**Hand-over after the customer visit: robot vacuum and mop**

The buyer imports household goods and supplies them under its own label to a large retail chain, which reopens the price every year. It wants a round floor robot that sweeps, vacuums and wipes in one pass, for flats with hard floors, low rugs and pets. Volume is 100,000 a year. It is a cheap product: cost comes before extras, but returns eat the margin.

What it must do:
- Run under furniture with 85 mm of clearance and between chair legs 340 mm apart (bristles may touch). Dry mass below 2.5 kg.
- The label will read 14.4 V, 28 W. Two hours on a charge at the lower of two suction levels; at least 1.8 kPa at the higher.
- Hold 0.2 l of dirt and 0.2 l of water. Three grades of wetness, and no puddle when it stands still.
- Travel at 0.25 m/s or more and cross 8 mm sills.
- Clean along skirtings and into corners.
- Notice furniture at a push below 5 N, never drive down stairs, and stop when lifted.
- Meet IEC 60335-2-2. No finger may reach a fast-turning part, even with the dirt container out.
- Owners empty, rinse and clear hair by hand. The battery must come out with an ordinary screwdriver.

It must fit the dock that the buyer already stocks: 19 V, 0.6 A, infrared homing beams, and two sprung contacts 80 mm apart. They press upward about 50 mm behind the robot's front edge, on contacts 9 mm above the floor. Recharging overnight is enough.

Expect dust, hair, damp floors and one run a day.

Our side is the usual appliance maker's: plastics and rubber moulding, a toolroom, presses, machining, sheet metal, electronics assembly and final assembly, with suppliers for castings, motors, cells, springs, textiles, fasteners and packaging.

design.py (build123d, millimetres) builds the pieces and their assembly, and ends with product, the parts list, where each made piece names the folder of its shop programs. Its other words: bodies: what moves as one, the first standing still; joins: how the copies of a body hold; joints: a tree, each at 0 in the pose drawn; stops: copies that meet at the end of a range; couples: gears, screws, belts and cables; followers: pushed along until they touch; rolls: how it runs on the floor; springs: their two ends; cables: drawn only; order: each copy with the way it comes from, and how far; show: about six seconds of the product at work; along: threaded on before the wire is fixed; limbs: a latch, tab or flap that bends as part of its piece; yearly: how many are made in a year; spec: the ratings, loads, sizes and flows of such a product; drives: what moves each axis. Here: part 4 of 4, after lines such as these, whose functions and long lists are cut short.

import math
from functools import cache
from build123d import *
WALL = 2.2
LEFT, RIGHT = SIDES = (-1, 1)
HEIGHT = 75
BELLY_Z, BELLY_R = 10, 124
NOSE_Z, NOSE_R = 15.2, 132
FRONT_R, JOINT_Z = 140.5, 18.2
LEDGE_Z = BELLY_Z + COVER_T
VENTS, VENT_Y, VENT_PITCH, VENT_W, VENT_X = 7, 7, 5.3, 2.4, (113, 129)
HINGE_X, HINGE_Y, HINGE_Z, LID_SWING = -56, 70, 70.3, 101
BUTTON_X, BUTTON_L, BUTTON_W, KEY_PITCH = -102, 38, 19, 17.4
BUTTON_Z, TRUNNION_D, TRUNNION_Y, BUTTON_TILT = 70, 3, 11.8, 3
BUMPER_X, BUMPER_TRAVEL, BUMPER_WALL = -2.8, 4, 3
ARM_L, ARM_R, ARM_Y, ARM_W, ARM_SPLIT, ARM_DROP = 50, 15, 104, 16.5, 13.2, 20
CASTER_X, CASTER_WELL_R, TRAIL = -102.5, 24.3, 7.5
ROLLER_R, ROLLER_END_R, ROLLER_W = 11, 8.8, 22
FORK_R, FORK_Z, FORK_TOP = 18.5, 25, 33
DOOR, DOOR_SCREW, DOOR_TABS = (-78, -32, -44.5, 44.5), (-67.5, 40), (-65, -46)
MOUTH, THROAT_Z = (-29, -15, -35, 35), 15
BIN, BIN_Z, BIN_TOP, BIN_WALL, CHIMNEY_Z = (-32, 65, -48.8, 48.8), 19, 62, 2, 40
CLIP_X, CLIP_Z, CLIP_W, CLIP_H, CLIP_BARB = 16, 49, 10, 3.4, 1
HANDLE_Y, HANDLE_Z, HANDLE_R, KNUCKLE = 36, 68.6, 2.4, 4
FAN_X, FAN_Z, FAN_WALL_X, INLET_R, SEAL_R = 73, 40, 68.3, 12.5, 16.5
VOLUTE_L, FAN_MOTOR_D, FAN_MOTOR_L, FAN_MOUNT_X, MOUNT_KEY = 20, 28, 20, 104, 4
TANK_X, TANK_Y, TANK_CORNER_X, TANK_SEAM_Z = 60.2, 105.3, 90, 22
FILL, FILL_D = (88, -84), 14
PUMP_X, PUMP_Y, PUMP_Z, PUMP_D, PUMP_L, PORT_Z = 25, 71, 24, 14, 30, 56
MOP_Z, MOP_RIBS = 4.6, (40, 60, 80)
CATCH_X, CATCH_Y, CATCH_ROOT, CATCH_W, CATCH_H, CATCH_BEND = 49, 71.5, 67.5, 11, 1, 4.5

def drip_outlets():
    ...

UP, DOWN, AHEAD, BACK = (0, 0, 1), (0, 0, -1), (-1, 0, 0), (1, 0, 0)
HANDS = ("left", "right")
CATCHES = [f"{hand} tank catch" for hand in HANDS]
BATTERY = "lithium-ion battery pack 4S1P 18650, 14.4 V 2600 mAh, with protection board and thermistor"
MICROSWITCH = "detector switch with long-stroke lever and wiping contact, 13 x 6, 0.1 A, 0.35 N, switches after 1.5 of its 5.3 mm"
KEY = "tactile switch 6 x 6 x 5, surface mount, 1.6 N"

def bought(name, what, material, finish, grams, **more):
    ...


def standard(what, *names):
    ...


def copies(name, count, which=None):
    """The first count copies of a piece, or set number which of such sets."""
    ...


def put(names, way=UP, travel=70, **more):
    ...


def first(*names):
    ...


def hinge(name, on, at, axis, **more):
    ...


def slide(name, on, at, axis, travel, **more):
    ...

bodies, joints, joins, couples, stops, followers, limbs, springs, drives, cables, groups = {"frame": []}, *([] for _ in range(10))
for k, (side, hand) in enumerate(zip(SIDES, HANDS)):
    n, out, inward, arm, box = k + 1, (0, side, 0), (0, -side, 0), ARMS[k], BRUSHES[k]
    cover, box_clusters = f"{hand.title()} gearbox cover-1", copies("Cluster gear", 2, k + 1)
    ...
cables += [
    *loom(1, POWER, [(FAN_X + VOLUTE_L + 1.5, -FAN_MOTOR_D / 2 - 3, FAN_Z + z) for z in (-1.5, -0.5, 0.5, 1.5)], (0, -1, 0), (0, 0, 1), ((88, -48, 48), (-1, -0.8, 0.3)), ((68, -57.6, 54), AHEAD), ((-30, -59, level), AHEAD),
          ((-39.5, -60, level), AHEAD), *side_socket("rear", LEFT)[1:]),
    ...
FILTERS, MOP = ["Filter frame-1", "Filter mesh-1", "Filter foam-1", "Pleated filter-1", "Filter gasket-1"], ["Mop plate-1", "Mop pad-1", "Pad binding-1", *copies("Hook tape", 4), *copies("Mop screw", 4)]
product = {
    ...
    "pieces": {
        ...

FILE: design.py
        **bought("Battery protection board", BATTERY, "FR4", "green plastic", 6),
        **bought("Microswitch terminals", MICROSWITCH, "brass", "silver-plated", 0.066),
        **bought("Microswitch", MICROSWITCH, "pbt", "black plastic", 0.45), **bought("Microswitch lever", MICROSWITCH, "stainless steel 301", "stainless steel", 0.1),
        **bought("Key switch", KEY, "pa6", "black plastic", 0.25), **bought("Key button", KEY, "pom", "grey plastic", 0.034),
        **bought("Bush", "sintered bronze bush 4 x 8 x 4", "sintered bronze SINT-A50, oil-soaked", "bronze", 1),
        **bought("Tuft", "tuft of nylon bristles, 0.2 mm filament, heat-set to droop 8 mm", "PA6", "#6b6b6e plastic", 0.5, flexible=True),
        **bought("Pleated filter", "pleated HEPA filter element 90 x 36 x 11", "PET", "white paper", 7),
        **bought("Air hose", "silicone hose 2.6 x 4.4", "silicone", "white rubber", 1, tube=4.4), **bought("Port grommet", "silicone grommet with a duckbill valve, for a 6 mm hole", "silicone", "grey rubber", 0.25),
        **bought("Drip valve", "silicone duckbill valve for a 5 mm hole, opens at 2 kPa", "silicone", "grey rubber", 0.2),
        **bought("Hook tape", "self-adhesive hook tape 20 x 40", "fabric", "black fabric", 0.4), **bought("Pad binding", "polyester binding tape, rolled", "fabric", "white fabric", 2),
        **standard("TAPPING 2.2x6.5", "Panel screw", "Cover screw", "Scraper screw", "Door screw", "Cliff screw", "Wall board screw", "Board screw", "Clamp screw", "Mop screw", "Duct screw"),
        **standard("TAPPING 2.2x9.5", "Gearbox screw", "Brush case screw"), **standard("TAPPING 2.2x13", "Strip screw"), **standard("TAPPING 2.9x9.5", "Shell screw"),
        **standard("ISO7045 M2x4", "Motor screw"), **standard("ISO2338 2x14", "Gear pin", "Brush gear pin"), **standard("ISO2338 3x28", "Roller pin"), **standard("MAGNET 6x2", "Magnet"),
    },
    "bodies": bodies | {
        "bumper": ["Bumper-1", "Bumper strip-1", "Window-1", "Buffer strip-1", *copies("Strip screw", 6)],
        "lid": ["Lid-1", "Magnet-2", *copies("Lid pin", 2)],
        "button": ["Button-1"],
        "caster": ["Caster fork-1", "Caster stem-1", "Roller pin-1"],
        "caster roller": ["Caster roller-1"],
        "impeller": ["Impeller-1"],
        "bin": ["Bin-1", "Bin cover-1", "Bin seal-1", "Bin flap-1", *FILTERS],
        "bin handle": ["Bin handle-1", *copies("Handle pin", 2)],
        "tank": ["Tank-1", "Tank base-1", "Fill plug-1", "Port grommet-1", *copies("Drip valve", 2), *MOP],
    },
    "joins": joins + [
        ["Window-1", "Bumper-1", "glue"], ["Buffer strip-1", "Bumper-1", "glue"], ["Magnet-1", "Upper shell-1", "glue"], ["Magnet-2", "Lid-1", "glue"],
        ["Caster stem-1", "Caster fork-1", "press"], ["Roller pin-1", "Caster fork-1", "snap"], ["Throat gasket-1", "Chassis-1", "glue"],
        ["Filter gasket-1", "Filter frame-1", "glue"],
        ["Inlet seal-1", "Blower-1", "press"], ["Blower mount-1", "Blower-1", "press"], ["Air hose-1", "Pump-1", "press"], ["Air hose-1", "Air coupling-1", "press"],
        ["Battery protection board-1", "Battery cells-1", "solder"],
        ["Battery sleeve-1", "Battery cells-1", "glue"],
        ["Bin seal-1", "Bin cover-1", "glue"], ["Bin cover-1", "Bin-1", "snap"], ["Bin flap-1", "Bin-1", "glue"], ["Pleated filter-1", "Filter frame-1", "press"],
        ["Tank-1", "Tank base-1", "weld"], ["Fill plug-1", "Tank-1", "snap"], ["Port grommet-1", "Tank-1", "press"], ["Pad binding-1", "Mop pad-1", "sew"],
        *[[tape, held, "glue"] for tape in copies("Hook tape", 4) for held in ("Mop plate-1", "Mop pad-1")]],
    "joints": joints + [
        hinge("caster", "frame", (CASTER_X, 0, FORK_TOP), UP),
        hinge("caster roller", "caster", (CASTER_X + TRAIL, 0, ROLLER_R), (0, -1, 0)),
        hinge("impeller", "frame", (FAN_X + VOLUTE_L, 0, FAN_Z), BACK),
        slide("bumper", "frame", (-FRONT_R, 0, NOSE_Z), BACK, BUMPER_TRAVEL),
        hinge("lid", "frame", (HINGE_X, 0, HINGE_Z), (0, -1, 0), range=[0, LID_SWING], holds_by="hand"),
        # the keys' own springs bring the rocker back, and its range ends where a key bottoms
        hinge("button", "frame", (BUTTON_X, 0, BUTTON_Z), (0, 1, 0), range=[-BUTTON_TILT, BUTTON_TILT], holds_by="hand"),
        slide("bin", "frame", (CLIP_X, 0, BIN_Z), UP, 60, comes_out=True, holds_by="hand", after={"lid": LID_SWING}),
        hinge("bin handle", "bin", (CLIP_X, 0, HANDLE_Z), (0, 1, 0), range=[0, 180], holds_by="hand", after={"lid": LID_SWING}),
        slide("tank", "frame", (TANK_CORNER_X, 0, BELLY_Z + WALL), BACK, 130, comes_out=True, after=dict.fromkeys(CATCHES, CATCH_BEND), holds_by=["Mop plate-1", "Chassis-1"])],
    "limbs": limbs,
    "stops": stops + [{"joint": "bumper", "at": at, "between": ["Bumper strip-1", "Chassis-1"]} for at in (0, BUMPER_TRAVEL)] + [
        {"joint": "lid", "at": 0, "between": ["Lid-1", "Upper shell-1"]}, {"joint": "lid", "at": LID_SWING, "between": ["Lid-1", "Top panel-1"]}],
    "couples": couples,
    "followers": followers,
    "springs": springs,
    "drives": drives + [{"joint": "impeller", "by": ["Blower-1", "Impeller-1"], "rated": 0.006, "peak": 0.012, "speed": 159000}],
    "rolls": {"along": AHEAD, "wheels": [["left wheel", "Tyre-1"], ["right wheel", "Tyre-2"], ["caster roller", "Caster roller-1"]]},
    "cables": cables,
    "order": groups + [
        {"group": "roller", "steps": [first("Caster roller-1"), put("Roller pin-1", (0, 1, 0), 35)]},
        {"group": "caster", "steps": [first("Caster fork-1"), put("@roller", DOWN, 25)]},
        {"group": "blower", "steps": [first("Blower-1", "Impeller-1"), put("Inlet seal-1", AHEAD, 15), put("Blower mount-1", BACK, 20)]},
        {"group": "pump", "steps": [first("Air hose-1"), put("Pump-1", BACK, 12), put("Air coupling-1", BACK, 12)]},
        {"group": "board", "steps": [first("Main board-1"), put(["Key switch-1", "Key button-1"], UP, 10), put(["Key switch-2", "Key button-2"], UP, 10)]},
        {"group": "lid", "steps": [first("Lid-1"), put("Magnet-2", DOWN, 10)]},
        {"group": "top", "steps": [
            first("Upper shell-1"), put(["Magnet-1", "Button-1"], UP, 20), put("Top panel-1", UP, 15),
            put(copies("Panel screw", 4), DOWN, 60)]},
        {"group": "bumper", "steps": [first("Bumper-1"), put(["Window-1", "Buffer strip-1"], AHEAD, 150), put(copies("Bumper spring", 2), BACK, 15)]},
        {"group": "filter", "steps": [first(FILTERS[0]), *[put(layer, BACK, 25) for layer in FILTERS[1:]]]},
        {"group": "bin cover", "steps": [
            first("Bin cover-1"), put("Bin seal-1", DOWN, 20), put("Bin handle-1", UP, 10), put("Handle pin-1", (0, -1, 0), 25), put("Handle pin-2", (0, 1, 0), 25)]},
        {"group": "bin", "steps": [first("Bin-1"), put(["Bin flap-1", "@filter"], UP, 50), put("@bin cover", UP, 20)]},
        {"group": "pad", "steps": [first("Mop pad-1"), put("Pad binding-1", UP, 10)]},
        {"group": "tank", "steps": [
            first("Tank base-1"), put(copies("Drip valve", 2), UP, 25), put("Tank-1", UP, 15), put("Fill plug-1", UP, 15), put("Port grommet-1", AHEAD, 12), put("Mop plate-1", DOWN, 10),
            put(copies("Mop screw", 4), DOWN, 15), put(copies("Hook tape", 4), DOWN, 10), put("@pad", DOWN, 10)]},
        first("Chassis-1"),
        put("@caster", DOWN, 35), put("Caster stem-1"), put(copies("Charging plate", 2), DOWN, 15),
        put("Scraper-1", DOWN, 15), put("Scraper retainer-1", DOWN, 15), put(copies("Scraper screw", 5), DOWN, 20), put("Throat gasket-1"),
        put(copies("Cliff lens", 6)), put(copies("Cliff board", 3)), put(copies("Cliff screw", 3)),
        *[put(f"@{hand} arm", DOWN) for hand in HANDS], put(["Left wheel cover-1", "Right wheel cover-1"], DOWN, 30), put(copies("Cover screw", 6), DOWN, 25),
        *[put([f"Microswitch{part}-{n}" for part in ("", " terminals", " lever")]) for n in (1, 2, 3, 4)], put(copies("Wheel spring", 2), UP, 20),
        put(copies("Felt washer", 2)), *[put(f"@{hand} brush drive") for hand in HANDS], put(copies("Brush case screw", 6)),
        put("Exhaust duct-1"), put(copies("Duct screw", 2)), put("@blower"), put("@pump"), put("Pump clamp-1", path=[(0, 0, 12), (0, 20, 0), (0, 0, 50)]), put(copies("Clamp screw", 2)),
        put(copies("Wall board", 3)), put(copies("Wall board screw", 3)), put("@board"), put(copies("Board screw", 4)),
        put("@top"), put(copies("Shell screw", 8), DOWN), put("@bin"), put("@lid", UP, 15),
        *[put(pin, path=[(0, side * 18, 0), (0, 0, -1.5), (0, side * 70, 0)]) for pin, side in zip(copies("Lid pin", 2), SIDES)],
        put("@bumper", AHEAD, 160), put("Bumper strip-1", DOWN, 20), put(copies("Strip screw", 6), DOWN, 25),
        put(["Battery sleeve-1", "Battery protection board-1", "Battery cells-1"], DOWN, 55),
        put("Battery door-1", (0, math.cos(math.radians(25)), -math.sin(math.radians(25))), 30, turn={"at": [0, DOOR[2], BELLY_Z], "axis": AHEAD, "angle": 25}), put("Door screw-1", DOWN, 20),
        put("@tank", BACK, 135), *[put(f"@{hand} side brush", DOWN, 15) for hand in HANDS]],

    "show": [
        {"move": {"button": -BUTTON_TILT}, "seconds": 0.2},
        {"move": {"button": 0}, "seconds": 0.2},
        {"move": {"roll": 220, "left brush": 1080, "right brush": 1080, "impeller": 7200}, "seconds": 2, "steady": True},
        {"move": {"bumper": BUMPER_TRAVEL}, "seconds": 0.3},
        {"move": {"roll": 120, "bumper": 0, "caster": 180, "left brush": 1680, "right brush": 1680, "impeller": 10800}, "seconds": 1},
        {"move": {"lid": LID_SWING}, "seconds": 0.8},
        {"move": {"bin handle": 90}, "seconds": 0.4},
        {"move": {"bin": 60}, "seconds": 0.7},
        {"move": {"bin": 0}, "seconds": 0.5},
        {"move": {"bin handle": 0}, "seconds": 0.3},
        {"move": {"lid": 0}, "seconds": 0.6},
        {"move": dict.fromkeys(CATCHES, CATCH_BEND), "seconds": 0.1},
        {"move": {"tank": 100}, "seconds": 0.7},
        {"move": {"tank": 0}, "seconds": 0.6},
        {"move": dict.fromkeys(CATCHES, 0), "seconds": 0.1},
        {"move": {f"{hand} suspension": ARM_DROP for hand in HANDS}, "seconds": 0.5},
        {"move": {f"{hand} suspension": 0 for hand in HANDS}, "seconds": 0.5}],
    "spec": {"grams": 2250, "size": [None, None, HEIGHT], "volts": 14.4, "watts": 28, "run_hours": 2, "flows": [
        {"of": "air", "in": [(MOUTH[0] + MOUTH[1]) / 2, 0, LEDGE_Z], "out": [VENT_X[0] + 5, VENT_Y, BELLY_Z + 1]},
        {"of": "water", "in": [*FILL, PORT_Z - 6], "out": [*drip_outlets()[-1], MOP_Z + 1]}]},
}
